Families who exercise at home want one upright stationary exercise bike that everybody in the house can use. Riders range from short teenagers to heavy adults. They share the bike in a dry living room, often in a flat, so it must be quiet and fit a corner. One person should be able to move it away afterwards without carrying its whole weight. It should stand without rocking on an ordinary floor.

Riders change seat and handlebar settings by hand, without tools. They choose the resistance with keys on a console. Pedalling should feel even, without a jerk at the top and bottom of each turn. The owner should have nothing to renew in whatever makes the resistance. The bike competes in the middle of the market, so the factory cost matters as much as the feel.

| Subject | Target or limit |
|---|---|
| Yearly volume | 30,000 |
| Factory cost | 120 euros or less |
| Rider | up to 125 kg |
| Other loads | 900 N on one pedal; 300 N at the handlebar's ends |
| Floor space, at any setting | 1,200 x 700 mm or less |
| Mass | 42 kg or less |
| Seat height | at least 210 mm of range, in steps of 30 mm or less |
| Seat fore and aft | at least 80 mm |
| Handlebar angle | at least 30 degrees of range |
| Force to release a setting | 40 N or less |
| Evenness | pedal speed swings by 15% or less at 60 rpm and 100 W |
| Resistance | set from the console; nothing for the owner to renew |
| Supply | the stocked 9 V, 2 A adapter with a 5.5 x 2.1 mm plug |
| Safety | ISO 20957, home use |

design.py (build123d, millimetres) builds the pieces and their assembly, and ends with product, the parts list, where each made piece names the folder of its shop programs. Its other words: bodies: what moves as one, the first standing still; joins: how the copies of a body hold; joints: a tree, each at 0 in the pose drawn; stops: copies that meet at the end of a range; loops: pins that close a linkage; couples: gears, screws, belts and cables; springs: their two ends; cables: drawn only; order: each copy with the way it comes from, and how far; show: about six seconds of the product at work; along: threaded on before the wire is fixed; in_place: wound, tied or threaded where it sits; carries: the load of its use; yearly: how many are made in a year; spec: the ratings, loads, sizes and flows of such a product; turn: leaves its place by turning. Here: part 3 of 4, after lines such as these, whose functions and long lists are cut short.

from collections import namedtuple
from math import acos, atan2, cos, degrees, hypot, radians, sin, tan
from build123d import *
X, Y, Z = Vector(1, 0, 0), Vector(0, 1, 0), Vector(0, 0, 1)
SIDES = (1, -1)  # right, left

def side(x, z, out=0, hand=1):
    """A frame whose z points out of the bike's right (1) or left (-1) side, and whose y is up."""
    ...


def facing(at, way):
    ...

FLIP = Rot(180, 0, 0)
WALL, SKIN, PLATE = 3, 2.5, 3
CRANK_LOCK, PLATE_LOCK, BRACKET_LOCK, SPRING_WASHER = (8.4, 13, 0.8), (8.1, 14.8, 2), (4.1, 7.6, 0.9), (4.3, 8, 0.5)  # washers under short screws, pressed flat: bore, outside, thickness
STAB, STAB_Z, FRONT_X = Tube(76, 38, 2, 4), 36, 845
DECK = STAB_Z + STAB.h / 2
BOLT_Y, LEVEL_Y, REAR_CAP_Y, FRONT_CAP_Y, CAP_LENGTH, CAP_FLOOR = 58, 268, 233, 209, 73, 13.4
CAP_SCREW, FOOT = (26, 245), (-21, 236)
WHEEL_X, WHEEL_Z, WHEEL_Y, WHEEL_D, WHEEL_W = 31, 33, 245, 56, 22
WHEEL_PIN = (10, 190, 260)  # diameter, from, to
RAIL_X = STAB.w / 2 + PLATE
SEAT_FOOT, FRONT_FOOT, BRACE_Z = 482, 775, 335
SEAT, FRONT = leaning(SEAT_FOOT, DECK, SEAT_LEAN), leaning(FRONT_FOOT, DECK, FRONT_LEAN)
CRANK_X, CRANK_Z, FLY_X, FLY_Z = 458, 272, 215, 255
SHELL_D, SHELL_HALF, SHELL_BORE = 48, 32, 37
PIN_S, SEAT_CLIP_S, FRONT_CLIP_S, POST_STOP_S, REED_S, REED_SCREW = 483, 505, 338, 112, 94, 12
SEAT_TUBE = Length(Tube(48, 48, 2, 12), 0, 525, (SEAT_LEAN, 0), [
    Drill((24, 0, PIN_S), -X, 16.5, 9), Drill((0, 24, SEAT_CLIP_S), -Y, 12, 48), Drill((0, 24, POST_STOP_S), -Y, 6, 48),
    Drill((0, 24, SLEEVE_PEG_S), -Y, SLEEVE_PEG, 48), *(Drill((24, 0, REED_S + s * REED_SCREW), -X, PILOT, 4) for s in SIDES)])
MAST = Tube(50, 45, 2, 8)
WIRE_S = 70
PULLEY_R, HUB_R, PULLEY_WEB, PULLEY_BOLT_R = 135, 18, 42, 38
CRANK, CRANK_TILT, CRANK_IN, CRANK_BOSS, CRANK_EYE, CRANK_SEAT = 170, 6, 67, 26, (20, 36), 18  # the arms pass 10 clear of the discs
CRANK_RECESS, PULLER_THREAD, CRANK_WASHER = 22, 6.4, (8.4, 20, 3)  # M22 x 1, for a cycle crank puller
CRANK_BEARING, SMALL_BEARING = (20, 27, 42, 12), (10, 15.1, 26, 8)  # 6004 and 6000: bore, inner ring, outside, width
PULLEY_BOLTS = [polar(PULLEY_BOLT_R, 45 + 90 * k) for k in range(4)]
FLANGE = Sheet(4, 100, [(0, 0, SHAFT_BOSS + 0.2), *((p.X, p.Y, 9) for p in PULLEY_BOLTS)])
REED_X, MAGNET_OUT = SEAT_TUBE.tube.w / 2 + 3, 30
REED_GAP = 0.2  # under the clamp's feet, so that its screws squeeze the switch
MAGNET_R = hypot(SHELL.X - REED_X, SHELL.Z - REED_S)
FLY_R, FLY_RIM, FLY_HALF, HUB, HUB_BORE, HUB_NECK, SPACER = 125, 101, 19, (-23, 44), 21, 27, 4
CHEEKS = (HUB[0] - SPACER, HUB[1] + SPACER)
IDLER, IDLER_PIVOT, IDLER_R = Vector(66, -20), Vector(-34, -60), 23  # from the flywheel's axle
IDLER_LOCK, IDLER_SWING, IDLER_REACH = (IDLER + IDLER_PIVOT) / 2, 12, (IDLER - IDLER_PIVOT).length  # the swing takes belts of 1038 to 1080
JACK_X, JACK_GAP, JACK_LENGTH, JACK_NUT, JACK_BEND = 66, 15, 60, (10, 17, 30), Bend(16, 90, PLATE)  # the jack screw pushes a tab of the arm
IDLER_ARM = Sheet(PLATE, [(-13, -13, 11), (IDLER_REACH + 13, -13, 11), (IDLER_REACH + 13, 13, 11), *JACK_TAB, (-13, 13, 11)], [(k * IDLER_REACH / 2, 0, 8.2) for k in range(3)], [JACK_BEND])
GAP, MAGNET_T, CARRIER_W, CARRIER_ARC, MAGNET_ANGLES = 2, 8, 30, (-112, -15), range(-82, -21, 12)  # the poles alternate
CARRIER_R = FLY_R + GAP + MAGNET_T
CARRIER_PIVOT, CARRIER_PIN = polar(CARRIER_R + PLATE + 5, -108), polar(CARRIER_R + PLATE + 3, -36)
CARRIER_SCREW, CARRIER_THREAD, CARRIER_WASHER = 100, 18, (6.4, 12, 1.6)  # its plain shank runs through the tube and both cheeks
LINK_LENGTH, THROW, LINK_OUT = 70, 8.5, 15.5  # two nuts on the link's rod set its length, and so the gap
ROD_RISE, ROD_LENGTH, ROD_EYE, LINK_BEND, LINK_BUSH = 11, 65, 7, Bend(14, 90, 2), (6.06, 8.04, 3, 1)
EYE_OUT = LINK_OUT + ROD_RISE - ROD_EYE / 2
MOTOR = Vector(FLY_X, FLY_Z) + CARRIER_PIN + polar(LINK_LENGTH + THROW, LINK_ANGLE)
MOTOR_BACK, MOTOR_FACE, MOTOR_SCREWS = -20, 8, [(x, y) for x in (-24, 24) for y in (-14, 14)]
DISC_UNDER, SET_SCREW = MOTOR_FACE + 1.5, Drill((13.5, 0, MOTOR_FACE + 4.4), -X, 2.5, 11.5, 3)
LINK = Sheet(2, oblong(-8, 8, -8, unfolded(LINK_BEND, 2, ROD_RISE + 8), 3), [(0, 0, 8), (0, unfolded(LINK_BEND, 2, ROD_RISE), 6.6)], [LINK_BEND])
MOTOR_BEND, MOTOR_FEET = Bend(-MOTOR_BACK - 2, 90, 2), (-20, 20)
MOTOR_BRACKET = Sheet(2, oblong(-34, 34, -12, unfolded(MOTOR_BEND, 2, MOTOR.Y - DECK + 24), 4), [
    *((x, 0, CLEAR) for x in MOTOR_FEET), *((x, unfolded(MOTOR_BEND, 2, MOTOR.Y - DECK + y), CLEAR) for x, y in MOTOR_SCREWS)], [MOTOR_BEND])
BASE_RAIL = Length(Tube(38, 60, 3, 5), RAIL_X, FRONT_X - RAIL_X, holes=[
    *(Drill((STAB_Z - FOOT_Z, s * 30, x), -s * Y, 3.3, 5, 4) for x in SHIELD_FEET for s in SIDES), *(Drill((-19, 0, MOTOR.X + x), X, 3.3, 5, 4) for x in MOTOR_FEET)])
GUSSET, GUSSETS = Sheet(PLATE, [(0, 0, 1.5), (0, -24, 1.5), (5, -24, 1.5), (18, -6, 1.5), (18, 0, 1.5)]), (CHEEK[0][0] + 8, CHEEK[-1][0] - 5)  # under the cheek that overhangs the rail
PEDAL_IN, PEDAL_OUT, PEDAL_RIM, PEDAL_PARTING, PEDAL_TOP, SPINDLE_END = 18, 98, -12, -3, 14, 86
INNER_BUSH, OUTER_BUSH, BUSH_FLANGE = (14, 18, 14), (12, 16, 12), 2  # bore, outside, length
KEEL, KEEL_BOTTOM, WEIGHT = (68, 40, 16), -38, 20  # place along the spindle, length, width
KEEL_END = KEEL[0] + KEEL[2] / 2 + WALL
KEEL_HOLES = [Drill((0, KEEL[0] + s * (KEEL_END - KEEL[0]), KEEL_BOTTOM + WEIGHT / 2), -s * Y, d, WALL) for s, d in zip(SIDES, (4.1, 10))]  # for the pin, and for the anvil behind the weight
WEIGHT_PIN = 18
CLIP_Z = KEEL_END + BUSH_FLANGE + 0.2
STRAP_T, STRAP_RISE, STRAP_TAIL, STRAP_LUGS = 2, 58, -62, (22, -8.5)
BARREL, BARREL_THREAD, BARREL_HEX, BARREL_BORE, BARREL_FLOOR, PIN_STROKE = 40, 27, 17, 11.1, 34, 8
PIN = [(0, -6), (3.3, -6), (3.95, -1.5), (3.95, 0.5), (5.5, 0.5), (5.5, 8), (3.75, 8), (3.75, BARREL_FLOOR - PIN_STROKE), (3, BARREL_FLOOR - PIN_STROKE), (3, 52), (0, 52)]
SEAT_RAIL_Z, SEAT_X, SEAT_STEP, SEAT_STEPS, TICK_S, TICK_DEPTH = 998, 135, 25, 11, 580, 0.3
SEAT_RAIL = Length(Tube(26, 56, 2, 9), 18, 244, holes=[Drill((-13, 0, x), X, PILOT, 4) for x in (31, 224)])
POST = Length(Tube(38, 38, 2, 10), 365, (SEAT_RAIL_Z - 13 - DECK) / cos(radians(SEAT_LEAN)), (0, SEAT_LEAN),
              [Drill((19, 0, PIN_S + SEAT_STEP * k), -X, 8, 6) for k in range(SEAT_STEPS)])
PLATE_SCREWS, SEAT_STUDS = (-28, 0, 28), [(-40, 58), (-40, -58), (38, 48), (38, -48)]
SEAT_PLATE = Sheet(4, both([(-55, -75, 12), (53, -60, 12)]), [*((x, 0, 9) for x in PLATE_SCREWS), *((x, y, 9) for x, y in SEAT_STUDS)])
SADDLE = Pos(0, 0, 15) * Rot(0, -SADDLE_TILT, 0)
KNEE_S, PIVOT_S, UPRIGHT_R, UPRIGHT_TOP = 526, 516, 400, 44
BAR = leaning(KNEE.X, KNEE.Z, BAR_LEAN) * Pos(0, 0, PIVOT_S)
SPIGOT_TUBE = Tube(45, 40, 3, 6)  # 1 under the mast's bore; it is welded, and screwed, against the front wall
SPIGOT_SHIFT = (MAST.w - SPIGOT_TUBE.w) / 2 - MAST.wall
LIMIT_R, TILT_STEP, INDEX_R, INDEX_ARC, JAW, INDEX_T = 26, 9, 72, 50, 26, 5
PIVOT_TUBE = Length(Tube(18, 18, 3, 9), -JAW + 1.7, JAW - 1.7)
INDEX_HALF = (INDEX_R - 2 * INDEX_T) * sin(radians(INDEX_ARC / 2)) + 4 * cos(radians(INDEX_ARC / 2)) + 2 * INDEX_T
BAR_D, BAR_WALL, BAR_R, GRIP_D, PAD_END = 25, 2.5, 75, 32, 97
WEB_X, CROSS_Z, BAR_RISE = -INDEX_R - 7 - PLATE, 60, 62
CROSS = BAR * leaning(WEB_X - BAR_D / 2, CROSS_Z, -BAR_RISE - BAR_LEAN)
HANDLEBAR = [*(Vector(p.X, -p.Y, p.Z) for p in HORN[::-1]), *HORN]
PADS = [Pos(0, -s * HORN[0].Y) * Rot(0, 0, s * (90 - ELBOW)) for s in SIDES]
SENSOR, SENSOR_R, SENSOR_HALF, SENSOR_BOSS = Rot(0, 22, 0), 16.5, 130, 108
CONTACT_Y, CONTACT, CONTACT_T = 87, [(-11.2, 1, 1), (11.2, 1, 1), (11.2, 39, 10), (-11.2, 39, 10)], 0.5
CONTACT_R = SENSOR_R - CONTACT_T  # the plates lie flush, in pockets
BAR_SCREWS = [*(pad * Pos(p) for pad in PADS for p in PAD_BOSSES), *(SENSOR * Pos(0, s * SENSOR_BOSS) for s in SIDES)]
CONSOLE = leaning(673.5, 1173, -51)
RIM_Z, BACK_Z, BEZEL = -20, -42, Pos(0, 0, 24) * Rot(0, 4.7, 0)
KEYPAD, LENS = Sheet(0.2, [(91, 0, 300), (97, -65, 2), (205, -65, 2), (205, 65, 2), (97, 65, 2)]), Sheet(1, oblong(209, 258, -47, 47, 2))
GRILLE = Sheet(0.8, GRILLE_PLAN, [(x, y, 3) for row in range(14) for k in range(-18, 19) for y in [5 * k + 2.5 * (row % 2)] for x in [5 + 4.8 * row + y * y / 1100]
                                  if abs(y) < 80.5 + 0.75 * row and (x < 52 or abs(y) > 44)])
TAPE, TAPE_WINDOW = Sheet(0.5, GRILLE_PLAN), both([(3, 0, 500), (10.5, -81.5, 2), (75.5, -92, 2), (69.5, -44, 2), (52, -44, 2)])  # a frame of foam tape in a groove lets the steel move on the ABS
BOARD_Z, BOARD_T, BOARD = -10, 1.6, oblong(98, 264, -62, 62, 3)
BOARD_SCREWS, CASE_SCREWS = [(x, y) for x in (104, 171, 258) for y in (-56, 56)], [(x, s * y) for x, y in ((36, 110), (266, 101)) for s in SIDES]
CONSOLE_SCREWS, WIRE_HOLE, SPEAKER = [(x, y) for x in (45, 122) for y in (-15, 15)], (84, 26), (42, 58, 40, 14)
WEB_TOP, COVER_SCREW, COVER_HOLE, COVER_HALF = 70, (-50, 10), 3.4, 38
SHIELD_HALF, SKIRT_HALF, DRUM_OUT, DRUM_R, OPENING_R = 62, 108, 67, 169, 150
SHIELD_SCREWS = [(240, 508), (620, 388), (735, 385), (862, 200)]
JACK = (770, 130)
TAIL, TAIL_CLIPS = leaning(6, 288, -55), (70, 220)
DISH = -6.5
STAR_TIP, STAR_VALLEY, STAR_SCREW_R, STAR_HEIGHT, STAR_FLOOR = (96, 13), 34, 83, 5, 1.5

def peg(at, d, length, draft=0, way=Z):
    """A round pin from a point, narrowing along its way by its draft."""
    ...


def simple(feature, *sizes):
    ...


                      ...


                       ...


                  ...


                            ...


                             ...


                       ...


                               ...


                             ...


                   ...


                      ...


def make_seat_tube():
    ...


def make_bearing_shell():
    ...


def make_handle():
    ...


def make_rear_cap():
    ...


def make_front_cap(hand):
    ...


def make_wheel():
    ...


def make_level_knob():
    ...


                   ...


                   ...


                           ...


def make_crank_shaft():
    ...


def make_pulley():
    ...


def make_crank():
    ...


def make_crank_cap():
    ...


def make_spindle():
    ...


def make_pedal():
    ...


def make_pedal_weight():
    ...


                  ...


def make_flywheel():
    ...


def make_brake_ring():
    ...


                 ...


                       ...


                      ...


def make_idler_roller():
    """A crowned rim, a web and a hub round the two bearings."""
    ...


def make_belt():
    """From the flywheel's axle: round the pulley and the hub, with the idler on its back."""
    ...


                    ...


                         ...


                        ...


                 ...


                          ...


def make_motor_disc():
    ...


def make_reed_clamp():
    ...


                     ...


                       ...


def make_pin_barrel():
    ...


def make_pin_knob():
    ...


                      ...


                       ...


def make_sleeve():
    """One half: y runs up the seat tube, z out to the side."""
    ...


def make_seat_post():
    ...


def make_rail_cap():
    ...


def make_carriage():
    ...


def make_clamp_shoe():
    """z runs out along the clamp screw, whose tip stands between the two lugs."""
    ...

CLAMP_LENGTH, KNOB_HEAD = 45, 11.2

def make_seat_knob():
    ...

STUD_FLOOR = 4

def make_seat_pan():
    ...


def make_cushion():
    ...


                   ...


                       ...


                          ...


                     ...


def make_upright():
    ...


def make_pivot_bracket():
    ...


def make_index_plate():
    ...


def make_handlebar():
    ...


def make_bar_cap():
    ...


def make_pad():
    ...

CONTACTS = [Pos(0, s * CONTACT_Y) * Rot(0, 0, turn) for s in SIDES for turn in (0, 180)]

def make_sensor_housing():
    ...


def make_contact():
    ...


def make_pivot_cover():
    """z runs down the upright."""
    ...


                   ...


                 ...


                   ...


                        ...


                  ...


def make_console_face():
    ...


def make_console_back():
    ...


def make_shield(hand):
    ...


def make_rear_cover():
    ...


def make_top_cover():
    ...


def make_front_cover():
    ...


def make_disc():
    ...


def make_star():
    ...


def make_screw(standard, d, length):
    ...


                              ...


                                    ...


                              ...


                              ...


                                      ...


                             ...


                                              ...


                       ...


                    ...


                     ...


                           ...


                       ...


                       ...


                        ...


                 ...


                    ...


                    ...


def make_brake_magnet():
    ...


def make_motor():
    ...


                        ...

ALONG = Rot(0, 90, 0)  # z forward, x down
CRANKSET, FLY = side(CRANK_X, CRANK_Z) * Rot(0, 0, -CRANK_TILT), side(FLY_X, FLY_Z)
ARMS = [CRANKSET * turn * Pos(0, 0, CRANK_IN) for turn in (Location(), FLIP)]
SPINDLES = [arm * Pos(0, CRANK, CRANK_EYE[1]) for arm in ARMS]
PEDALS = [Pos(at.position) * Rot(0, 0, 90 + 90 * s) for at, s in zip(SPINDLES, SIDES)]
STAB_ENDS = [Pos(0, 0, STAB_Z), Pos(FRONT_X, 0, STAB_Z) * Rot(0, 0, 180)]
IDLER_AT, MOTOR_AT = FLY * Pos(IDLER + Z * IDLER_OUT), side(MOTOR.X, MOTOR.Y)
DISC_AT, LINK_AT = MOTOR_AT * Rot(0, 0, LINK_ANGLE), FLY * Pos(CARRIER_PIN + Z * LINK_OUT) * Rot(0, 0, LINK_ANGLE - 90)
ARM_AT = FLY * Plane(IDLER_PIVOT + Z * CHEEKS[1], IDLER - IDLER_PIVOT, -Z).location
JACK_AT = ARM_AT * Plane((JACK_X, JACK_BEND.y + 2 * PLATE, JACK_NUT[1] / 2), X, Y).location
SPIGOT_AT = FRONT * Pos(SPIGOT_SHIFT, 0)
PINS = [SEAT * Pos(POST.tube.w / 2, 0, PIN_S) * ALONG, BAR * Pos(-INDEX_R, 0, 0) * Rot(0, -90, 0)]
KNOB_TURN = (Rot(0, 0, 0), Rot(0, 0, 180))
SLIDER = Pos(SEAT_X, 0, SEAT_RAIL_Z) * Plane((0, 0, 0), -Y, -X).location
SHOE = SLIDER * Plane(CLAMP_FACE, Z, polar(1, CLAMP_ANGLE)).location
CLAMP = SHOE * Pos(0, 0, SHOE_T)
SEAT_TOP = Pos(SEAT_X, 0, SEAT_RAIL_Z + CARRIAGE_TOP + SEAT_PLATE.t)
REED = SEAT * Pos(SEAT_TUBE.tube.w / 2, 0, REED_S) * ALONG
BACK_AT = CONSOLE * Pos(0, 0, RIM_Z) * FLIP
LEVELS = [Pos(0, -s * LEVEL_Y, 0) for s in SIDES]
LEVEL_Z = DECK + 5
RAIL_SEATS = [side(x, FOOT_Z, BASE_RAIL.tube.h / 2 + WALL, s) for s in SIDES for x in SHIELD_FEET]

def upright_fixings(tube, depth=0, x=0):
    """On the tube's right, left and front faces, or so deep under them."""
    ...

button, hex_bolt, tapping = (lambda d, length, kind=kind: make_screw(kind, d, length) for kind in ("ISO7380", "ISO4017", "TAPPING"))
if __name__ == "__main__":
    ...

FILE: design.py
    copies = lambda piece, places: [at * piece for at in places]
    short_screw, pan_screw, locknut, nut, weld_nut = tapping(4.2, 9.5), make_screw("ISO7045", 4, 8), make_nut(8, 13, 9.2), make_nut(8, 13, 6.8), make_nut(8, 14, 6.5)
    assembly = Compound(children=[
        Pos(0, 0, STAB_Z) * ALONG * make_base_rail(),  # Base rail-1

        SEAT * make_seat_tube(),  # Seat tube-1
        FRONT * make_front_tube(),  # Front tube-1
        FRONT * facing((-MAST.w / 2, 0, WIRE_S), -X) * make_grommet(10, 2.1),  # Frame grommet-1
        Pos(0, 0, BRACE_Z) * ALONG * make_brace(),  # Brace-1
        CRANKSET * make_bearing_shell(),  # Bearing shell-1
        *copies(make_stabilizer_bracket(), [end * Plane((RAIL_X, 0, 0), -Y, -X).location for end in STAB_ENDS]),  # Stabilizer bracket
        *copies(make_nut(10, 17, 8), [end * Pos(RAIL_X, s * BOLT_Y) * ALONG for end in STAB_ENDS for s in SIDES]),  # Stabilizer nut
        Pos(FLY_X, 0, DECK) * make_flywheel_bracket(),  # Flywheel bracket-1
        *copies(make_gusset(), [Plane((FLY_X + x, -BASE_RAIL.tube.h / 2, DECK), -Y, -X).location for x in GUSSETS]),  # Gusset
        SEAT * side(0, POST_STOP_S, -25) * simple(add, peg((0, 0, 0), 6, 50)),  # Post stop-1
        side(0, STAB_Z) * make_rear_stabilizer(),  # Rear stabilizer-1
        Pos(0, 0, DECK) * make_handle(),  # Handle-1
        side(FRONT_X, STAB_Z) * make_front_stabilizer(),  # Front stabilizer-1
        *copies(make_crush_tube(), [end * Pos(0, s * BOLT_Y) * ALONG for end in STAB_ENDS for s in SIDES]),  # Crush tube
        *copies(button(10, 95), [end * facing((-STAB.w / 2, s * BOLT_Y, 0), -X) for end in STAB_ENDS for s in SIDES]),  # Stabilizer screw
        *copies(make_rear_cap(), [side(0, 0, REAR_CAP_Y, s) for s in SIDES]),  # Rear cap
        *copies(short_screw, [facing((k * CAP_SCREW[0], -s * CAP_SCREW[1], CAP_FLOOR + 0.08), -Z) for s in SIDES for k in SIDES]),  # Cap screw
        *copies(weld_nut, [at * Pos(0, 0, DECK - STAB.h + STAB.wall) for at in LEVELS]),  # Level nut
        *copies(hex_bolt(8, 55), [at * Pos(0, 0, LEVEL_Z + 1) for at in LEVELS]),  # Level screw
        *copies(make_level_knob(), [at * Pos(0, 0, LEVEL_Z) for at in LEVELS]),  # Level knob
        *copies(make_level_foot(), LEVELS),  # Level foot
        side(FRONT_X, 0, FRONT_CAP_Y) * make_front_cap(1),  # Right front cap-1
        side(FRONT_X, 0, FRONT_CAP_Y, -1) * make_front_cap(-1),  # Left front cap-1
        *copies(make_wheel_pin(), [side(FRONT_X + WHEEL_X, WHEEL_Z, WHEEL_PIN[1], s) for s in SIDES]),  # Wheel pin

        *copies(make_wheel(), [side(FRONT_X + WHEEL_X, WHEEL_Z, WHEEL_Y, s) for s in SIDES]),  # Wheel
        *copies(make_front_foot(), [Pos(FRONT_X + FOOT[0], -s * FOOT[1]) for s in SIDES]),  # Front foot
        *copies(tapping(4.2, 19), [facing((FRONT_X + FOOT[0], -s * FOOT[1], 6), -Z) for s in SIDES]),  # Foot screw

        *copies(make_outer_ring(CRANK_BEARING), [side(CRANK_X, CRANK_Z, SHELL_HALF - CRANK_BEARING[3], s) for s in SIDES]),  # Crank bearing outer
        *copies(make_inner_ring(CRANK_BEARING), [side(CRANK_X, CRANK_Z, SHELL_HALF - CRANK_BEARING[3], s) for s in SIDES]),  # Crank bearing inner
        CRANKSET * make_crank_shaft(),  # Crank shaft-1
        CRANKSET * Pos(0, 0, PULLEY_WEB - FLANGE.t) * make_flange(),  # Flange-1
        CRANKSET * Pos(0, 0, -SHELL_HALF - 1.25) * make_circlip(),  # Snap ring-1
        CRANKSET * make_pulley(),  # Pulley-1
        *copies(simple(add, peg((0, 0, 0), 12, 4)), [CRANKSET * Pos(s * MAGNET_R, 0, MAGNET_OUT) for s in SIDES]),  # Speed magnet
        *copies(make_spacer(), [CRANKSET * Pos(p + Z * PULLEY_WEB) for p in PULLEY_BOLTS]),  # Pulley sleeve
        *copies(make_ring(8.4, 24, 2), [CRANKSET * Pos(p + Z * (PULLEY_WEB + SPACER)) for p in PULLEY_BOLTS]),  # Pulley washer
        *copies(button(8, 20), [CRANKSET * Pos(p + Z * (PULLEY_WEB + SPACER + 2)) for p in PULLEY_BOLTS]),  # Pulley screw
        *copies(locknut, [CRANKSET * Pos(p + Z * (PULLEY_WEB - FLANGE.t)) * FLIP for p in PULLEY_BOLTS]),  # Pulley nut
        ARMS[0] * make_crank(),  # Right crank-1
        ARMS[1] * make_crank(),  # Left crank-1
        *copies(make_ring(*CRANK_WASHER), [arm * Pos(0, 0, CRANK_SEAT) for arm in ARMS]),  # Crank washer
        *copies(make_ring(*CRANK_LOCK), [arm * Pos(0, 0, CRANK_SEAT + CRANK_WASHER[2]) for arm in ARMS]),  # Crank lock washer
        *copies(button(8, 20), [arm * Pos(0, 0, CRANK_SEAT + CRANK_WASHER[2] + CRANK_LOCK[2]) for arm in ARMS]),  # Crank screw
        *copies(make_crank_cap(), [arm * Pos(0, 0, CRANK_BOSS) for arm in ARMS]),  # Crank cap
        SPINDLES[0] * make_spindle(),  # Right spindle-1
        SPINDLES[1] * make_spindle(),  # Left spindle-1
        *copies(make_clip(10, 20, 1.2), [at * Plane((0, CLIP_Z, 0), -X, Y).location for at in PEDALS]),  # Pedal clip
        *copies(make_pedal(), PEDALS),  # Pedal
        *copies(make_bush(*INNER_BUSH, BUSH_FLANGE), [at * facing(Y * PEDAL_IN, -Y) for at in PEDALS]),  # Inner bush
        *copies(make_bush(*OUTER_BUSH, BUSH_FLANGE), [at * facing(Y * KEEL_END, Y) for at in PEDALS]),  # Outer bush
        *copies(make_pedal_weight(), [at * Pos(0, KEEL[0], KEEL_BOTTOM) for at in PEDALS]),  # Pedal weight
        *copies(make_spring_pin(WEIGHT_PIN), [at * facing(KEEL_HOLES[0].at, -Y) for at in PEDALS]),  # Weight pin
        *copies(make_strap(), [at * Plane((0, PEDAL_IN - STRAP_T, STRAP_LUGS[0]), -X, Y).location for at in PEDALS]),  # Strap
        FLY * make_flywheel(),  # Flywheel-1
        FLY * make_brake_ring(),  # Brake ring-1
        FLY * make_axle(),  # Axle-1
        *copies(make_outer_ring(SMALL_BEARING), [FLY * Pos(0, 0, z) for z in (HUB[1] - SMALL_BEARING[3], HUB[0])]),  # Flywheel bearing outer
        *copies(make_inner_ring(SMALL_BEARING), [FLY * Pos(0, 0, z) for z in (HUB[1] - SMALL_BEARING[3], HUB[0])]),  # Flywheel bearing inner
        FLY * make_bearing_spacer(),  # Bearing spacer-1
        *copies(make_spacer(), [FLY * Pos(0, 0, z) for z in (HUB[1], CHEEKS[0])]),  # Spacer
        *copies(nut, [side(FLY_X, FLY_Z, abs(z) + PLATE, s) for z, s in zip(CHEEKS[::-1], SIDES)]),  # Axle nut
        FLY * make_belt(),  # Belt-1
        ARM_AT * make_idler_arm(),  # Idler arm-1
        IDLER_AT * make_idler_stud(),  # Idler stud-1
        *copies(make_outer_ring(SMALL_BEARING), [IDLER_AT * Pos(0, 0, z) for z in (SMALL_BEARING[3], 0)]),  # Idler bearing outer
        *copies(make_inner_ring(SMALL_BEARING), [IDLER_AT * Pos(0, 0, z) for z in (SMALL_BEARING[3], 0)]),  # Idler bearing inner
        IDLER_AT * make_idler_roller(),  # Idler roller-1
        IDLER_AT * Pos(0, 0, -1.12) * make_clip(9, 18.5, 1.1),  # Idler clip-1
        FLY * Pos(IDLER + Z * CHEEKS[1]) * nut,  # Idler nut-1
        *copies(make_ring(8.4, 16, 1.6), [FLY * Pos(p + Z * (CHEEKS[1] + PLATE)) for p in (IDLER_PIVOT, IDLER_LOCK)]),  # Idler washer
        *copies(hex_bolt(8, 16), [FLY * Pos(p + Z * (CHEEKS[1] + PLATE + 1.6)) for p in (IDLER_PIVOT, IDLER_LOCK)]),  # Idler screw
        *copies(weld_nut, [ARM_AT * Pos(x, y, PLATE) for x, y, _ in IDLER_ARM.holes[:2]]),  # Arm nut
        JACK_AT * Pos(0, 0, JACK_GAP) * make_nut(*JACK_NUT),  # Jack nut-1
        JACK_AT * Pos(0, 0, JACK_LENGTH) * make_jack_screw(),  # Jack screw-1

        FLY * Rot(0, 0, CARRIER_ARC[0]) * Plane((CARRIER_R + PLATE, 0, 0), Z, -X).location * make_carrier(),  # Carrier-1
        FLY * Pos(CARRIER_PIVOT) * make_carrier_tube(),  # Carrier tube-1
        FLY * Pos(CARRIER_PIN) * make_carrier_pin(),  # Carrier pin-1
        *copies(make_brake_magnet(), [FLY * Rot(0, 0, angle) for angle in MAGNET_ANGLES]),  # Brake magnet
        FLY * Pos(CARRIER_PIVOT + Z * (CHEEKS[1] + PLATE)) * hex_bolt(6, CARRIER_SCREW),  # Carrier screw-1
        FLY * Pos(CARRIER_PIVOT + Z * (CHEEKS[0] - PLATE)) * FLIP * make_ring(*CARRIER_WASHER),  # Carrier washer-1
        FLY * Pos(CARRIER_PIVOT + Z * (CHEEKS[0] - PLATE - CARRIER_WASHER[2])) * FLIP * make_nut(6, 10, 7),  # Carrier nut-1
        LINK_AT * make_link(),  # Link-1
        LINK_AT * Pos(0, LINK_LENGTH, ROD_RISE) * make_eye_bolt(),  # Link rod-1
        *copies(make_nut(6, 10, 5.2), [LINK_AT * Plane((0, LINK_BEND.y + LINK_BEND.r + LINK.t * (s > 0), ROD_RISE), X, Y * s).location for s in SIDES]),  # Link nut
        LINK_AT * Pos(0, 0, LINK.t) * make_bush(*LINK_BUSH),  # Link bush-1
        LINK_AT * Pos(0, 0, LINK_BUSH[2] + 0.22) * make_clip(5, 11, 0.7),  # Link clip-1
        Pos(MOTOR.X, 0, DECK) * make_motor_bracket(),  # Motor bracket-1
        *copies(make_ring(*BRACKET_LOCK), [Pos(MOTOR.X + x, 0, DECK + MOTOR_BRACKET.t) for x in MOTOR_FEET]),  # Bracket lock washer
        *copies(pan_screw, [Pos(MOTOR.X + x, 0, DECK + MOTOR_BRACKET.t + BRACKET_LOCK[2]) for x in MOTOR_FEET]),  # Bracket screw
        MOTOR_AT * make_motor(),  # Motor-1
        DISC_AT * make_motor_shaft(),  # Motor shaft-1
        *copies(pan_screw, [MOTOR_AT * Pos(x, y, MOTOR_BACK - MOTOR_BRACKET.t) * FLIP for x, y in MOTOR_SCREWS]),  # Motor screw
        DISC_AT * make_motor_disc(),  # Motor disc-1
        DISC_AT * Pos(12, 0, SET_SCREW.at[2]) * ALONG * simple(add, peg((0, 0, 0), 3, 10, way=-Z)),  # Set screw-1
        DISC_AT * Pos(-THROW, 0, EYE_OUT + ROD_EYE + 0.2) * make_ring(3.2, 9, 0.8),  # Link washer-1
        DISC_AT * Pos(-THROW, 0, EYE_OUT + ROD_EYE + 1) * tapping(2.9, 6.5),  # Link screw-1
        REED * simple(add, peg((0, 12, 3), 6, 38, way=-Y)),  # Reed switch-1
        REED * Pos(0, 0, REED_GAP) * make_reed_clamp(),  # Reed clamp-1
        *copies(short_screw, [REED * Pos(s * REED_SCREW, 0, REED_GAP + SKIN) for s in SIDES]),  # Reed screw

        side(0, 0) * make_shield(1),  # Right shield-1
        side(0, 0, 0, -1) * make_shield(-1),  # Left shield-1
        *copies(tapping(4.2, 13), [side(x, z, WALL, -1) for x, z in SHIELD_SCREWS]),  # Shield screw
        *copies(make_ring(*SPRING_WASHER), RAIL_SEATS),  # Rail spring washer
        *copies(pan_screw, [at * Pos(0, 0, SPRING_WASHER[2]) for at in RAIL_SEATS]),  # Rail screw
        side(*JACK, SHIELD_HALF, -1) * make_jack(),  # Power socket-1
        side(*JACK, SHIELD_HALF - WALL, -1) * FLIP * make_nut(8, 13, 4),  # Socket nut-1
        TAIL * make_rear_cover(),  # Rear cover-1
        SEAT * make_top_cover(),  # Top cover-1
        FRONT * make_front_cover(),  # Front cover-1
        *copies(make_disc(), [side(CRANK_X, CRANK_Z, DRUM_OUT, s) for s in SIDES]),  # Disc
        *copies(make_star(), [side(CRANK_X, CRANK_Z, DRUM_OUT + DISH, s) for s in SIDES]),  # Star
        *copies(short_screw, [side(CRANK_X, CRANK_Z, DRUM_OUT + DISH + STAR_FLOOR, s) * at for s in SIDES for at in PolarLocations(STAR_SCREW_R, 5, 90).local_locations]),  # Star screw

        *copies(make_nut(16, 24, 13), [pin * Pos(0, 0, z) for pin, z in zip(PINS, (SEAT_TUBE.tube.w / 2 - POST.tube.w / 2, -WEB_X - INDEX_R))]),  # Pin nut
        *copies(make_pin_barrel(), PINS),  # Pin barrel
        *copies(make_pull_pin(), PINS),  # Pull pin
        *copies(make_pin_spring(), [pin * Pos(0, 0, PIN[5][1]) for pin in PINS]),  # Pin spring
        *copies(make_pin_knob(), [pin * turn for pin, turn in zip(PINS, KNOB_TURN)]),  # Pin knob
        *copies(make_sleeve(), [SEAT * side(0, 0, 0, s) for s in SIDES]),  # Sleeve
        SEAT * make_seat_post(),  # Seat post-1
        Pos(0, 0, SEAT_RAIL_Z) * ALONG * make_seat_rail(),  # Seat rail-1
        *copies(make_rail_cap(), [Pos(x, 0, SEAT_RAIL_Z) * Rot(0, turn, 0) for x, turn in ((SEAT_RAIL.start, -90), (SEAT_RAIL.end, 90))]),  # Rail cap
        *copies(short_screw, [Pos(hole.at[2], 0, SEAT_RAIL_Z - hole.at[0]) for hole in SEAT_RAIL.holes]),  # Stop screw
        SLIDER * make_carriage(),  # Carriage-1
        SHOE * make_clamp_shoe(),  # Clamp shoe-1
        CLAMP * Pos(0, 0, CLAMP_LENGTH) * hex_bolt(8, CLAMP_LENGTH),  # Clamp screw-1
        CLAMP * Pos(0, 0, CLAMP_LENGTH - KNOB_HEAD) * make_seat_knob(),  # Seat knob-1
        SEAT_TOP * Pos(0, 0, -SEAT_PLATE.t) * make_seat_plate(),  # Seat plate-1
        *copies(make_ring(*PLATE_LOCK), [SEAT_TOP * Pos(x, 0) for x in PLATE_SCREWS]),  # Plate lock washer
        *copies(button(8, 14), [SEAT_TOP * Pos(x, 0, PLATE_LOCK[2]) for x in PLATE_SCREWS]),  # Plate screw
        SEAT_TOP * make_seat_pan(),  # Seat pan-1
        SEAT_TOP * SADDLE * make_cushion(),  # Cushion-1
        *copies(hex_bolt(8, 20), [SEAT_TOP * Pos(x, y, STUD_FLOOR) for x, y in SEAT_STUDS]),  # Seat stud
        *copies(locknut, [SEAT_TOP * Pos(x, y, -SEAT_PLATE.t) * FLIP for x, y in SEAT_STUDS]),  # Seat nut

        BAR * make_upright(),  # Upright-1
        SPIGOT_AT * make_spigot(),  # Spigot-1
        *copies(weld_nut, [SPIGOT_AT * at * FLIP for at in upright_fixings(SPIGOT_TUBE, SPIGOT_TUBE.wall, -SPIGOT_SHIFT)]),  # Spigot nut
        *copies(button(8, 16), [FRONT * at for at in upright_fixings(MAST)]),  # Upright screw
        BAR * side(0, 0) * make_pivot_tube(),  # Pivot tube-1
        *copies(make_bush(8.06, 12, 9.5, 1.5), [BAR * side(0, 0, PIVOT_TUBE.end, s) for s in SIDES]),  # Pivot bush
        BAR * Plane((-MAST.w / 2, 0, -INDEX_HALF), Y, Z).location * make_index_plate(),  # Index plate-1
        BAR * Plane((WEB_X, 0, 0), Z, X).location * make_pivot_bracket(),  # Pivot bracket-1
        *copies(make_barrel_bolt(), [BAR * side(0, z, JAW + PLATE, -1) for z in (0, LIMIT_R)]),  # Barrel bolt
        *copies(button(6, 12), [BAR * side(0, z, JAW + PLATE) for z in (0, LIMIT_R)]),  # Barrel screw
        CROSS * make_handlebar(),  # Handlebar-1
        CROSS * make_grip(1),  # Right grip-1
        CROSS * make_grip(-1),  # Left grip-1
        *copies(make_bar_cap(), [CROSS * facing(HANDLEBAR[a], HANDLEBAR[a] - HANDLEBAR[b]) for a, b in ((0, 1), (-1, -2))]),  # Bar cap
        *copies(make_pad(), [CROSS * at for at in PADS]),  # Pad
        CROSS * SENSOR * Pos(0, 0, BAR_D / 2) * make_grommet(4.75, 3.9),  # Grommet-1
        CROSS * SENSOR * make_sensor_housing(),  # Sensor housing-1

        *copies(make_contact(), [CROSS * SENSOR * at for at in CONTACTS]),  # Contact
        *copies(tapping(4.2, 16), [CROSS * at * Pos(0, 0, -BAR_D / 2) * FLIP for at in BAR_SCREWS]),  # Bar screw
        BAR * FLIP * make_pivot_cover(),  # Pivot cover-1
        *copies(make_screw("ISO7045", 3, 16), [BAR * side(*COVER_SCREW, COVER_HALF + 0.3, s) for s in SIDES]),  # Cover screw
        CONSOLE * Pos(0, 0, BACK_Z - PLATE) * make_console_plate(),  # Console plate-1
        CONSOLE * make_console_face(),  # Console face-1
        BACK_AT * make_console_back(),  # Console back-1
        *copies(tapping(4.2, 13), [BACK_AT * Pos(x, y, SKIN) for x, y in CASE_SCREWS]),  # Case screw
        *copies(tapping(4.2, 13), [CONSOLE * Pos(x, y, BACK_Z - PLATE) * FLIP for x, y in CONSOLE_SCREWS]),  # Console screw
        CONSOLE * Pos(0, 0, BOARD_Z - BOARD_T) * make_board(),  # Board-1
        *copies(tapping(2.9, 9.5), [CONSOLE * Pos(x, y, BOARD_Z - BOARD_T) * FLIP for x, y in BOARD_SCREWS]),  # Board screw
        CONSOLE * make_display(),  # Display-1
        CONSOLE * Pos(0, 0, -LENS.t) * make_lens(),  # Lens-1
        CONSOLE * Pos(0, 0, -KEYPAD.t) * make_keypad(),  # Keypad-1
        CONSOLE * BEZEL * Pos(0, 0, -GRILLE.t - TAPE.t) * make_grille_tape(),  # Grille tape-1
        CONSOLE * BEZEL * Pos(0, 0, -GRILLE.t) * make_grille(),  # Grille-1
        BACK_AT * Pos(SPEAKER[0] + 6, SPEAKER[1], 4) * FLIP * make_speaker(),  # Speaker-1
    ])


def made(material, finish, *names, folder=None, **more):
    return {name: {"folder": folder or name.lower().replace(" ", "_"), "material": material, "finish": finish, **more} for name in names}


def bought(what, *names, **more):
    return {name: {"bought": what, **more} for name in names}


def thread(d, pitch, z0, z1, male=False, at=(0, 0), **more):
    return {"male": male, "d": d, "pitch": pitch, "from": [*at, z0], "to": [*at, z1], **more}


def n(name, *numbers):
    return [f"{name}-{k}" for k in numbers or (1,)]


def one(*names):
    return [f"{name}-1" for name in names]


def each(name, count):
    return n(name, *range(1, count + 1))


def join(how, first, *others):
    return [[first, other, how] for other in others]


def pairs(how, first, second, count=2):
    return [[a, b, how] for a, b in zip(each(first, count), each(second, count))]


def joint(name, kind, on, at, way=Z, **more):
    """A joint that moves the body of its own name about or along an axis of a frame."""
    return {"name": name, "type": kind, "on": on, "moves": name, "at": at.position, "axis": axis(at, way), **more}


def axis(place, way=Z):
    return (place * Pos(way)).position - place.position


def put(copies, way=Z, travel=60):
    return {"put": [copies] if isinstance(copies, str) else copies, "from": way, "travel": travel}


def sides(name, travel, count=1):
    """The right-hand copies from the right, then the left-hand ones from the left."""
    return [put(n(name, *range(k * count + 1, k * count + count + 1)), -Y * s, travel) for k, s in enumerate(SIDES)]


def group(name, way, travel, first, *steps):
    return [{"group": name, "steps": [{"put": [first]}, *steps]}, put("@" + name, way, travel)]


def cable(d, *stations):
    return {"d": d, "finish": "black rubber", "through": [[body, (place * Pos(at)).position, axis(place, way)] for body, place, at, way in stations]}


def pull_pin(k):
    way = axis(PINS[k - 1])
    return group(f"pull pin {k}", way, 45, f"Pull pin-{k}", put(f"Pin spring-{k}", way), put(f"Pin barrel-{k}", way, 70), put(f"Pin knob-{k}", way, 30))


STEEL, PAINT, ZINC, BLACK, GREY, SILVER = "mild steel S235", "dark grey paint", "zinc steel", "black plastic", "#55585c plastic", "#b9bcc0 plastic"
WORLD, UP_POST, UP_FRONT, UP_BAR, FACE_OUT = Location(), axis(SEAT), axis(FRONT), axis(BAR), axis(CONSOLE)
HARNESS = [("frame", FRONT, (-MAST.w / 2, 0, WIRE_S), X), ("frame", FRONT, (0, 0, WIRE_S + 40), Z), ("frame", FRONT, (0, 0, KNEE_S - 90), Z), ("frame", BAR, (0, 0, 90 - PIVOT_S), Z),
           ("frame", BAR, (17, 0, -10), Z), ("frame", BAR, (17, 0, UPRIGHT_TOP), Z), ("tilt", CONSOLE, (WIRE_HOLE[0], 0, BACK_Z), Z)]
HEADERS = {"J1": (135, -24), "J2": (135, 0), "J3": (135, 22), "J4": (135, 46), "J5": (135, -48)}  # power, motor, speed, pulse and speaker plugs under the board


def plug(name, dy=0):
    return "tilt", CONSOLE, (HEADERS[name][0], HEADERS[name][1] + dy, BOARD_Z - BOARD_T), Z


product = {
    "name": "Upright exercise bike",
    "yearly": 30000,
    "pieces": {
        **made(STEEL, PAINT, "Base rail", "Front tube", "Brace", "Bearing shell", "Stabilizer bracket", "Flywheel bracket", "Gusset", "Rear stabilizer", "Front stabilizer",
               "Crush tube", "Handle", "Upright", "Spigot", "Pivot tube", "Index plate", "Console plate"),
        **made("structural steel S355", PAINT, "Seat tube", "Wheel pin", "Pivot bracket", "Handlebar"),
        **made("structural steel S355", "chrome", "Seat post", "Seat rail"),
        **made(STEEL, ZINC, "Seat plate", "Idler arm", "Carrier", "Carrier tube", "Motor bracket", "Spacer", "Bearing spacer", "Pedal weight", "Link"),
        **made(STEEL, ZINC, "Pulley sleeve", folder="spacer"),
        **made("cold-heading steel C10C", ZINC, "Carrier pin"),
        **made("bolt steel 23MnB4", ZINC, "Pull pin", "Idler stud"),
        **made("free-cutting steel 11SMnPb30", ZINC, "Pin barrel"),
        **made("steel C45", "blackened steel", "Axle"),
        **made("alloy steel 42CrMo4", "blackened steel", "Crank shaft", "Right spindle", "Left spindle"),
        **made(STEEL, "blackened steel", "Flange"),
        **made("steel C45", "black paint", "Right crank", "Left crank"),
        **made("cast iron", "dark grey paint", "Flywheel"),
        **made("spring steel", "steel", "Pin spring"),
        **made("aluminium 6063-T6", "aluminium", "Carriage", "Brake ring"),
        **made("stainless steel 304", "stainless steel", "Contact"),
        **made("steel DC01", "black paint", "Grille"),
        **made("HIPS", GREY, "Right shield", "Left shield", "Disc"),
        **made("ABS", SILVER, "Rear cover", "Top cover", "Front cover", "Star", "Console face"),
        **made("ABS", BLACK, "Console back", "Sensor housing"),
        **made("PP", BLACK, "Rear cap", "Right front cap", "Left front cap", "Pedal", "Pivot cover"),
        **made("PA6", BLACK, "Level knob", "Pin knob", "Reed clamp", "Sleeve"),
        **made("PA6-GF30", BLACK, "Pulley", "Seat pan", "Idler roller", "Seat knob"),
        **made("zinc", "zinc", "Motor disc", "Clamp shoe"),
        **made("PVC", BLACK, "Wheel"),
        **made("TPU", "black rubber", "Pad"),
        **made("TPE", "black rubber", "Crank cap", "Rail cap", "Bar cap"),
        **made("rubber", "black rubber", "Strap"),
        **made("foam", "#26272a plastic", "Cushion"),
        **made("foam", SILVER, "Grille tape"),
        **made("rubber NBR", "black rubber", "Right grip", "Left grip"),
        **made("PET", "#2b2d31 plastic", "Keypad", flexible=True),
        **made("PC", "clear", "Lens"),
        **made("FR4", "green plastic", "Board"),
        **bought("ISO7380 M10x95", "Stabilizer screw"),
        **bought("ISO7380 M8x20", "Pulley screw", "Crank screw"),
        **bought("ISO7380 M8x16", "Upright screw"),
        **bought("ISO7380 M8x14", "Plate screw"),
        **bought("ISO7380 M6x12", "Barrel screw"),
        **bought("ISO4017 M8x55", "Level screw"),
        **bought("ISO4017 M8x45", "Clamp screw"),
        **bought("ISO4017 M8x20", "Seat stud"),
        **bought("ISO4017 M8x16", "Idler screw"),
        **bought("ISO4026 M10x60", "Jack screw"),
        **bought("DIN 931 hexagon bolt M6x100 with plain shank, 8.8", "Carrier screw", material="bolt steel 23MnB4", finish=ZINC,
                 threads=[thread(6, 1, CARRIER_THREAD - CARRIER_SCREW, -CARRIER_SCREW, male=True)]),
        **bought("ISO4026 M3x10", "Set screw"),
        **bought("ISO7045 M4x8", "Motor screw", "Bracket screw", "Rail screw"),
        **bought("TAPPING 4.2x9.5", "Cap screw", "Reed screw", "Stop screw", "Star screw"),
        **bought("TAPPING 4.2x13", "Shield screw", "Console screw", "Case screw"),
        **bought("ISO7045 M3x16", "Cover screw"),
        **bought("TAPPING 4.2x16", "Bar screw"),
        **bought("TAPPING 4.2x19", "Foot screw"),
        **bought("TAPPING 2.9x9.5", "Board screw"),
        **bought("TAPPING 2.9x6.5", "Link screw"),
        **bought("ISO7040 M8", "Pulley nut", "Seat nut"),
        **bought("ISO7040 M6", "Carrier nut"),
        **bought("ISO4032 M8", "Axle nut", "Idler nut"),
        **bought("ISO4032 M6", "Link nut"),
        **bought("ISO7089 M8", "Idler washer"),
        **bought("ISO7089 M6", "Carrier washer"),
        **bought("ISO4035 M8x1", "Socket nut"),
        **bought("ISO 7093 large washer 8.4x24x2", "Pulley washer", material=STEEL, finish=ZINC),
        **bought("ISO 7093 large washer 3.2x9x0.8", "Link washer", material=STEEL, finish=ZINC),
        **bought("thick washer 8.4x20x3", "Crank washer", material="steel C45", finish=ZINC),
        **bought("serrated safety washer 8.4x13x0.8", "Crank lock washer", material="spring steel", finish="blackened steel"),
        **bought("DIN 127 B split washer 8.1x14.8x2", "Plate lock washer", material="spring steel", finish=ZINC),
        **bought("DIN 127 B split washer 4.1x7.6x0.9", "Bracket lock washer", material="spring steel", finish=ZINC),
        **bought("DIN 137 A curved spring washer 4.3x8x0.5", "Rail spring washer", material="spring steel", finish=ZINC),
        **bought("DIN6799 10", "Pedal clip"),
        **bought("DIN6799 9", "Idler clip"),
        **bought("DIN6799 5", "Link clip"),
        **bought("ISO 8752 spring pin 4x18", "Weight pin", material="spring steel", finish="blackened steel"),
        **bought("ISO2338 6x50", "Post stop"),
        **bought("BEARING 6004", "Crank bearing outer", "Crank bearing inner"),
        **bought("BEARING 6000", "Flywheel bearing outer", "Flywheel bearing inner", "Idler bearing outer", "Idler bearing inner"),
        **bought("MAGNET 12x4", "Speed magnet"),
        **bought("JACK 5.5x2.1", "Power socket"),
        **bought("DIN 929 weld nut M10", "Stabilizer nut", material=STEEL, finish=PAINT, threads=[thread(10, 1.5, 0, 8)]),
        **bought("DIN 929 weld nut M8", "Level nut", "Spigot nut", "Arm nut", material=STEEL, finish=PAINT, threads=[thread(8, 1.25, 0, 6.5)]),
        **bought("DIN 929 weld nut M16x1.5", "Pin nut", material=STEEL, finish=PAINT, threads=[thread(16, 1.5, 0, 13)]),
        **bought("DIN 6334 long nut M10, unplated", "Jack nut", material=STEEL, finish=PAINT, threads=[thread(10, 1.5, 0, JACK_NUT[2])]),
        **bought("DIN 444 eye bolt M6x65", "Link rod", material=STEEL, finish=ZINC, threads=[{"male": True, "d": 6, "pitch": 1, "from": [0, -ROD_LENGTH, 0], "to": [0, -20, 0]}]),
        **bought("DIN 471 circlip 20x1.2", "Snap ring", material="spring steel", finish="blackened steel", flexible=True),
        **bought("barrel bolt 8x58, M6 inside", "Barrel bolt", material="steel C45", finish=ZINC, threads=[thread(6, 1, -58, -42)]),
        **bought("flanged plastic plain bearing 6x8x3", "Link bush", material="POM", finish="white plastic"),
        **bought("flanged sintered bush 8x12x9.5", "Pivot bush", material="sintered bronze", finish="bronze"),
        **bought("flanged sintered bush 14x18x14, oiled", "Inner bush", material="sintered bronze", finish="bronze"),
        **bought("flanged sintered bush 12x16x12, oiled", "Outer bush", material="sintered bronze", finish="bronze"),
        **bought("rubber grommet for a 9.5 hole", "Grommet", material="rubber", finish="black rubber"),
        **bought("rubber grommet for a 20 hole", "Frame grommet", material="rubber", finish="black rubber"),
        **bought("levelling foot 36 with an M8 brass insert", "Level foot", material="PA6", finish="black rubber", threads=[thread(8, 1.25, 4, CAP_FLOOR)]),
        **bought("screw-on rubber foot 28x13", "Front foot", material="rubber", finish="black rubber"),
        **bought("ribbed belt 6 PJ 1054", "Belt", material="rubber", finish="black rubber"),
        **bought("ferrite arc magnet 25x30x8", "Brake magnet", material="ferrite", finish="#3a3a3c plastic", grams=30),
        **bought("worm gear motor 9 V 2 W 0.8 Nm with position potentiometer", "Motor", material="acetal (POM)", finish="white plastic", grams=140,
                 threads=[thread(4, 0.7, MOTOR_BACK, MOTOR_BACK + 10, at=at) for at in MOTOR_SCREWS]),
        **bought("worm gear motor 9 V 2 W 0.8 Nm with position potentiometer", "Motor shaft", material="steel C45", finish="steel"),
        **bought("reed switch 6x38 with leads", "Reed switch", material="ABS", finish=BLACK),
        **bought("backlit LCD module 128x64, 5 V 0.3 W", "Display", material="glass", finish="#7fa8b8 plastic", grams=45),
        **bought("speaker 40 mm 32 ohm 0.5 W", "Speaker", material=STEEL, finish=BLACK, grams=20),
    },
    "bodies": {
        "frame": one("Base rail"),
        "crank": [*one("Crank shaft", "Flange", "Snap ring", "Pulley", "Right crank", "Left crank", "Right spindle", "Left spindle"),
                  *(c for name in ("sleeve", "washer", "screw", "nut") for c in each(f"Pulley {name}", 4)),
                  *(c for name in ("Crank bearing inner", "Speed magnet", "Crank washer", "Crank lock washer", "Crank screw", "Crank cap", "Pedal clip") for c in each(name, 2))],
        **{f"pedal {k}": [f"{name}-{k}" for name in ("Pedal", "Inner bush", "Outer bush", "Pedal weight", "Weight pin", "Strap")] for k in (1, 2)},
        "flywheel": [*one("Flywheel", "Brake ring"), *each("Flywheel bearing outer", 2)],
        "idler": ["Idler roller-1", *each("Idler bearing outer", 2)],
        "motor": one("Motor shaft", "Motor disc", "Set screw", "Link washer", "Link screw"),
        "link": [*one("Link", "Link bush", "Link rod"), *each("Link nut", 2)],
        "brake": [*one("Carrier", "Carrier tube", "Carrier pin", "Link clip"), *each("Brake magnet", 6)],
        **{f"wheel {k}": n("Wheel", k) for k in (1, 2)},
        **{f"level {k}": [f"Level {name}-{k}" for name in ("screw", "knob", "foot")] for k in (1, 2)},
        **{f"lock {k}": [f"Pin barrel-{k}", f"Pin spring-{k}"] for k in (1, 2)},
        **{f"pin {k}": [f"Pull pin-{k}", f"Pin knob-{k}"] for k in (1, 2)},
        "height": [*one("Seat post", "Seat rail"), *each("Rail cap", 2), *each("Stop screw", 2)],
        "reach": [*one("Carriage", "Clamp shoe", "Seat plate", "Seat pan", "Cushion"), *each("Plate lock washer", 3), *each("Plate screw", 3), *each("Seat stud", 4), *each("Seat nut", 4)],
        "clamp": one("Clamp screw", "Seat knob"),
        "tilt": [*one("Pivot bracket", "Handlebar", "Right grip", "Left grip", "Grommet", "Sensor housing", "Pivot cover", "Console plate", "Console face", "Console back", "Board", "Display",
                      "Lens", "Keypad", "Grille tape", "Grille", "Speaker"), "Pin nut-2",
                 *(c for name, count in (("Barrel bolt", 2), ("Barrel screw", 2), ("Bar cap", 2), ("Pad", 2), ("Contact", 4), ("Bar screw", 6), ("Cover screw", 2),
                                         ("Case screw", 4), ("Console screw", 4), ("Board screw", 6)) for c in each(name, count))],
    },
    # The screws of the cranks, axle, idler, seat plate, upright, stabilizers and barrel bolts, the set screw and the pin knobs get a removable thread locker
    # The carrier's lock nut is only run up to touch, so that the carrier swings on its screw
    "joins": [  # the welds are MIG, but those of the DIN 929 nuts are projection welds
        *join("weld", "Base rail-1", *one("Seat tube", "Front tube", "Flywheel bracket"), *each("Stabilizer bracket", 2)),
        *join("weld", "Seat tube-1", *one("Brace", "Bearing shell", "Pin nut", "Post stop")),
        *join("weld", "Front tube-1", "Brace-1"),
        *join("weld", "Base rail-1", *each("Gusset", 2)),
        *join("weld", "Flywheel bracket-1", "Jack nut-1", *each("Gusset", 2)),
        *join("weld", "Idler arm-1", *each("Arm nut", 2)),
        *join("weld", "Stabilizer bracket-1", *n("Stabilizer nut", 1, 2)),
        *join("weld", "Stabilizer bracket-2", *n("Stabilizer nut", 3, 4)),
        *join("weld", "Rear stabilizer-1", "Handle-1", *each("Level nut", 2), *n("Crush tube", 1, 2)),
        *join("weld", "Front stabilizer-1", *each("Wheel pin", 2), *n("Crush tube", 3, 4)),
        *join("weld", "Spigot-1", *each("Spigot nut", 4)),
        *join("weld", "Upright-1", *one("Spigot", "Pivot tube", "Index plate")),
        *join("weld", "Pivot bracket-1", *one("Handlebar", "Console plate"), "Pin nut-2"),
        *join("weld", "Carrier-1", *one("Carrier tube", "Carrier pin")),
        *join("weld", "Seat post-1", "Seat rail-1"),
        *join("weld", "Crank shaft-1", "Flange-1"),
        *join("press", "Crank shaft-1", *each("Crank bearing inner", 2), *one("Right crank", "Left crank")),
        *join("press", "Flywheel-1", "Brake ring-1", *each("Flywheel bearing outer", 2)),  # the ring goes on at 160 C
        *join("press", "Idler stud-1", *each("Idler bearing inner", 2)),
        *join("press", "Idler roller-1", *each("Idler bearing outer", 2)),
        *pairs("press", "Pedal", "Inner bush"), *pairs("press", "Pedal", "Outer bush"),
        *join("press", "Link-1", "Link bush-1"),
        *join("press", "Pivot tube-1", *each("Pivot bush", 2)),
        *join("press", "Seat rail-1", *each("Rail cap", 2)),
        *join("press", "Handlebar-1", *each("Bar cap", 2), *one("Right grip", "Left grip")),
        *join("press", "Right crank-1", "Crank cap-1"),
        *join("press", "Left crank-1", "Crank cap-2"),
        *join("overmould", "Clamp screw-1", "Seat knob-1"),
        *pairs("press", "Pedal weight", "Weight pin"),
        *pairs("glue", "Level screw", "Level knob"), *pairs("glue", "Level screw", "Level foot"),  # the foot is screwed on and bonded
        *pairs("snap", "Pedal", "Strap"),
        *join("snap", "Right shield-1", *one("Disc", "Rear cover")),
        *join("snap", "Left shield-1", "Disc-2", "Rear cover-1"),
        *join("snap", "Seat tube-1", "Top cover-1"),
        *join("snap", "Front tube-1", *one("Front cover", "Frame grommet")),
        *join("snap", "Handlebar-1", "Grommet-1"),
        *join("glue", "Carrier-1", *each("Brake magnet", 6)),
        *join("glue", "Pulley-1", *each("Speed magnet", 2)),
        *join("glue", "Seat pan-1", "Cushion-1"),
        *join("glue", "Sensor housing-1", *each("Contact", 4)),
        *join("glue", "Console face-1", *one("Lens", "Keypad", "Grille tape")),
        *join("glue", "Grille tape-1", "Grille-1"),  # acrylic foam, with adhesive on both faces
        *join("glue", "Console back-1", "Speaker-1"),
        *join("solder", "Board-1", "Display-1"),
    ],
    "joints": [
        joint("crank", "hinge", "frame", CRANKSET, -Z),
        *(joint(f"pedal {k}", "hinge", "crank", Pos(at.position), Y, holds_by="hand") for k, at in enumerate(SPINDLES, 1)),
        joint("flywheel", "hinge", "frame", FLY, -Z),
        joint("idler", "hinge", "frame", IDLER_AT, -Z),  # the jack screw swings its arm to tension the belt, and the arm is then bolted fast
        joint("motor", "hinge", "frame", MOTOR_AT, holds_by=one("Motor", "Motor shaft")),  # could turn all round; the board runs it from 0 (hard) to 180 (easy)
        joint("link", "hinge", "motor", DISC_AT * Pos(-THROW, 0, LINK_OUT)),
        joint("brake", "hinge", "frame", FLY * Pos(CARRIER_PIVOT)),
        *(joint(f"wheel {k}", "hinge", "frame", side(FRONT_X + WHEEL_X, WHEEL_Z, WHEEL_Y, s)) for k, s in enumerate(SIDES, 1)),
        *(joint(f"level {k}", "screw", "frame", at, -Z, pitch=1.25, range=[0, 1440]) for k, at in enumerate(LEVELS, 1)),
        *(joint(f"lock {k}", "screw", on, at, pitch=1.5, range=[0, 5640], comes_out=True) for k, on, at in zip((1, 2), ("frame", "tilt"), PINS)),
        *(joint(f"pin {k}", "slide", f"lock {k}", at, range=[0, PIN_STROKE]) for k, at in enumerate(PINS, 1)),
        joint("height", "slide", "frame", SEAT, range=[POST_STOP_S + 3 - POST.start, 195], after={"lock 1": 180, "pin 1": PIN_STROKE}, comes_out=True, holds_by=one("Pull pin", "Seat post")),
        joint("reach", "slide", "height", SLIDER, -Z, range=[-55, 40], after={"clamp": 180}, holds_by=one("Clamp shoe", "Seat rail")),
        joint("clamp", "screw", "reach", CLAMP, pitch=1.25, range=[0, 4680], comes_out=True),
        joint("tilt", "hinge", "frame", BAR, Y, range=[-2 * TILT_STEP, 2 * TILT_STEP], after={"lock 2": 180, "pin 2": PIN_STROKE}, holds_by=["Pull pin-2", "Index plate-1"]),
    ],
    "stops": [
        {"joint": "height", "at": POST_STOP_S + 3 - POST.start, "between": one("Seat post", "Post stop")},
        *({"joint": "reach", "at": at, "between": ["Carriage-1", f"Stop screw-{k}"]} for k, at in enumerate((-55, 40), 1)),
        *({"joint": "tilt", "at": s * 2 * TILT_STEP, "between": ["Barrel bolt-2", "Upright-1"]} for s in SIDES),
        *({"joint": f"pin {k}", "at": at, "between": [f"{name}-{k}", f"Pin barrel-{k}"]} for k in (1, 2) for at, name in ((0, "Pin knob"), (PIN_STROKE, "Pull pin"))),
    ],
    "loops": [{"between": ["link", "brake"], "at": (FLY * Pos(CARRIER_PIN + Z * LINK_OUT)).position, "axis": Y}],
    "couples": [{"follows": "flywheel", "drive": "crank", "between": one("Flywheel", "Pulley"), "belt": "Belt-1"},
                {"follows": "idler", "drive": "crank", "between": one("Idler roller", "Pulley"), "belt": "Belt-1", "crossed": True}],  # it runs on the belt's back, and so turns the other way
    "springs": [{"copy": f"Pin spring-{k}", "from": [f"pin {k}", (at * Pos(0, 0, PIN[5][1])).position], "to": [f"lock {k}", (at * Pos(0, 0, BARREL_FLOOR)).position]} for k, at in enumerate(PINS, 1)],

    # The 9 V plug-in mains adapter is left out, and so are the in-line plugs at the upright's foot and the plugs on the board
    "cables": [  # power (2 cores), motor and its potentiometer (5), speed (2), then the single cores of the pulse contacts and the speaker
        cable(3, ("frame", side(*JACK, SHIELD_HALF, -1), (0, 0, -13), -Z), ("frame", WORLD, (735, 15, 125), -Y), *HARNESS, plug("J1")),
        cable(4, ("frame", MOTOR_AT, (32, 0, -12), X), ("frame", WORLD, (470, 34, 85), X), ("frame", WORLD, (680, 10, 90), X), *HARNESS, plug("J2")),
        cable(2.5, ("frame", REED, (0, 12, 3), Y), ("frame", WORLD, (540, 25, 130), X), *HARNESS, plug("J3")),
        *(cable(1.2, ("tilt", CROSS * SENSOR, (0, -s * CONTACT_Y + 2 * k, CONTACT_R), -Z), ("tilt", CROSS * SENSOR, (0, -s * 60, 2 * k), Y * s), ("tilt", CROSS * SENSOR, (k, -s, 11), Z),
                ("tilt", CROSS * SENSOR, (12, s + 2 * k, 15), X), ("tilt", BAR, (-60, s + 2 * k, 76), X), HARNESS[-1], plug("J4", s + 2 * k)) for s in SIDES for k in SIDES),
        *(cable(1.2, ("tilt", CONSOLE, (SPEAKER[0] + 16, -SPEAKER[1] + 2 * s, -34), X), plug("J5", s)) for s in SIDES),
    ],
    "order": [
        {"put": one("Base rail")},
        put("Stabilizer bracket-1", -X), put("Stabilizer bracket-2", X), put(n("Stabilizer nut", 1, 2), X), put(n("Stabilizer nut", 3, 4), -X),
        put("Seat tube-1"), put("Front tube-1"), put("Brace-1", Y), put("Bearing shell-1", axis(SEAT, X)), put("Pin nut-1", axis(SEAT, X)), put("Post stop-1", Y),
        *group("flywheel bracket", Z, 60, "Flywheel bracket-1", put("Jack nut-1", Y, 20)), put(each("Gusset", 2), -Y, 30),
        put("Frame grommet-1", -axis(FRONT, X), 10), put("Reed switch-1", axis(SEAT, X), 20), put("Reed clamp-1", axis(SEAT, X), 20), put(each("Reed screw", 2), axis(SEAT, X), 20),
        *group("crank shaft", -Y, 130, "Crank shaft-1", put("Flange-1", -Y), put(one("Crank bearing outer", "Crank bearing inner"), Y, 120),
               *group("pulley", -Y, 50, "Pulley-1", put(each("Speed magnet", 2), Y, 20)),
               put(each("Pulley sleeve", 4), -Y, 10), put(each("Pulley washer", 4), -Y, 10), put(each("Pulley screw", 4), -Y, 30), put(each("Pulley nut", 4), Y, 20)),
        put(["Crank bearing outer-2", "Crank bearing inner-2"], Y, 70), put("Snap ring-1", Y, 55),  # this bearing is pressed on by both its rings
        *group("carrier", -X, 200, "Carrier-1", put("Carrier tube-1", -Z), put("Carrier pin-1", X), put(each("Brake magnet", 6), Z)),
        put("Carrier screw-1", -Y, 110), put("Carrier washer-1", Y, 25), put("Carrier nut-1", Y, 25),
        put("Motor bracket-1", Y), put(each("Bracket lock washer", 2), Z, 10), put(each("Bracket screw", 2), Z, 20),
        *group("motor", -Y, 25, "Motor-1", put("Motor shaft-1", -Y, 25)), put(each("Motor screw", 4), Y, 20),
        put("Motor disc-1", -Y, 10), put("Set screw-1", axis(DISC_AT, X), 14),
        *group("link", -Y, 12, "Link rod-1", *(put(copy, -axis(LINK_AT, Y), 25) for copy in ("Link nut-1", "Link-1", "Link nut-2")), {"put": one("Link bush"), "path": [-Y * 2.2, axis(LINK_AT, X) * 20]}),
        put("Link clip-1", -axis(LINK_AT, Y), 12), put("Link washer-1", -Y, 8), put("Link screw-1", -Y, 8),
        *group("idler", Z, 130, "Idler arm-1", put(each("Arm nut", 2), Y, 15), put("Idler stud-1", Y, 15), put("Idler nut-1", -Y, 15),
               *group("roller", Y, 25, "Idler roller-1", *(put([f"Idler bearing outer-{k}", f"Idler bearing inner-{k}"], -Y, 25) for k in (2, 1))),
               put("Idler clip-1", -Z, 15)),
        put(each("Idler washer", 2), -Y, 10), put(each("Idler screw", 2), -Y, 25), {"put": one("Jack screw"), "path": [axis(JACK_AT) * 48, X * 50, -Y * 60]},
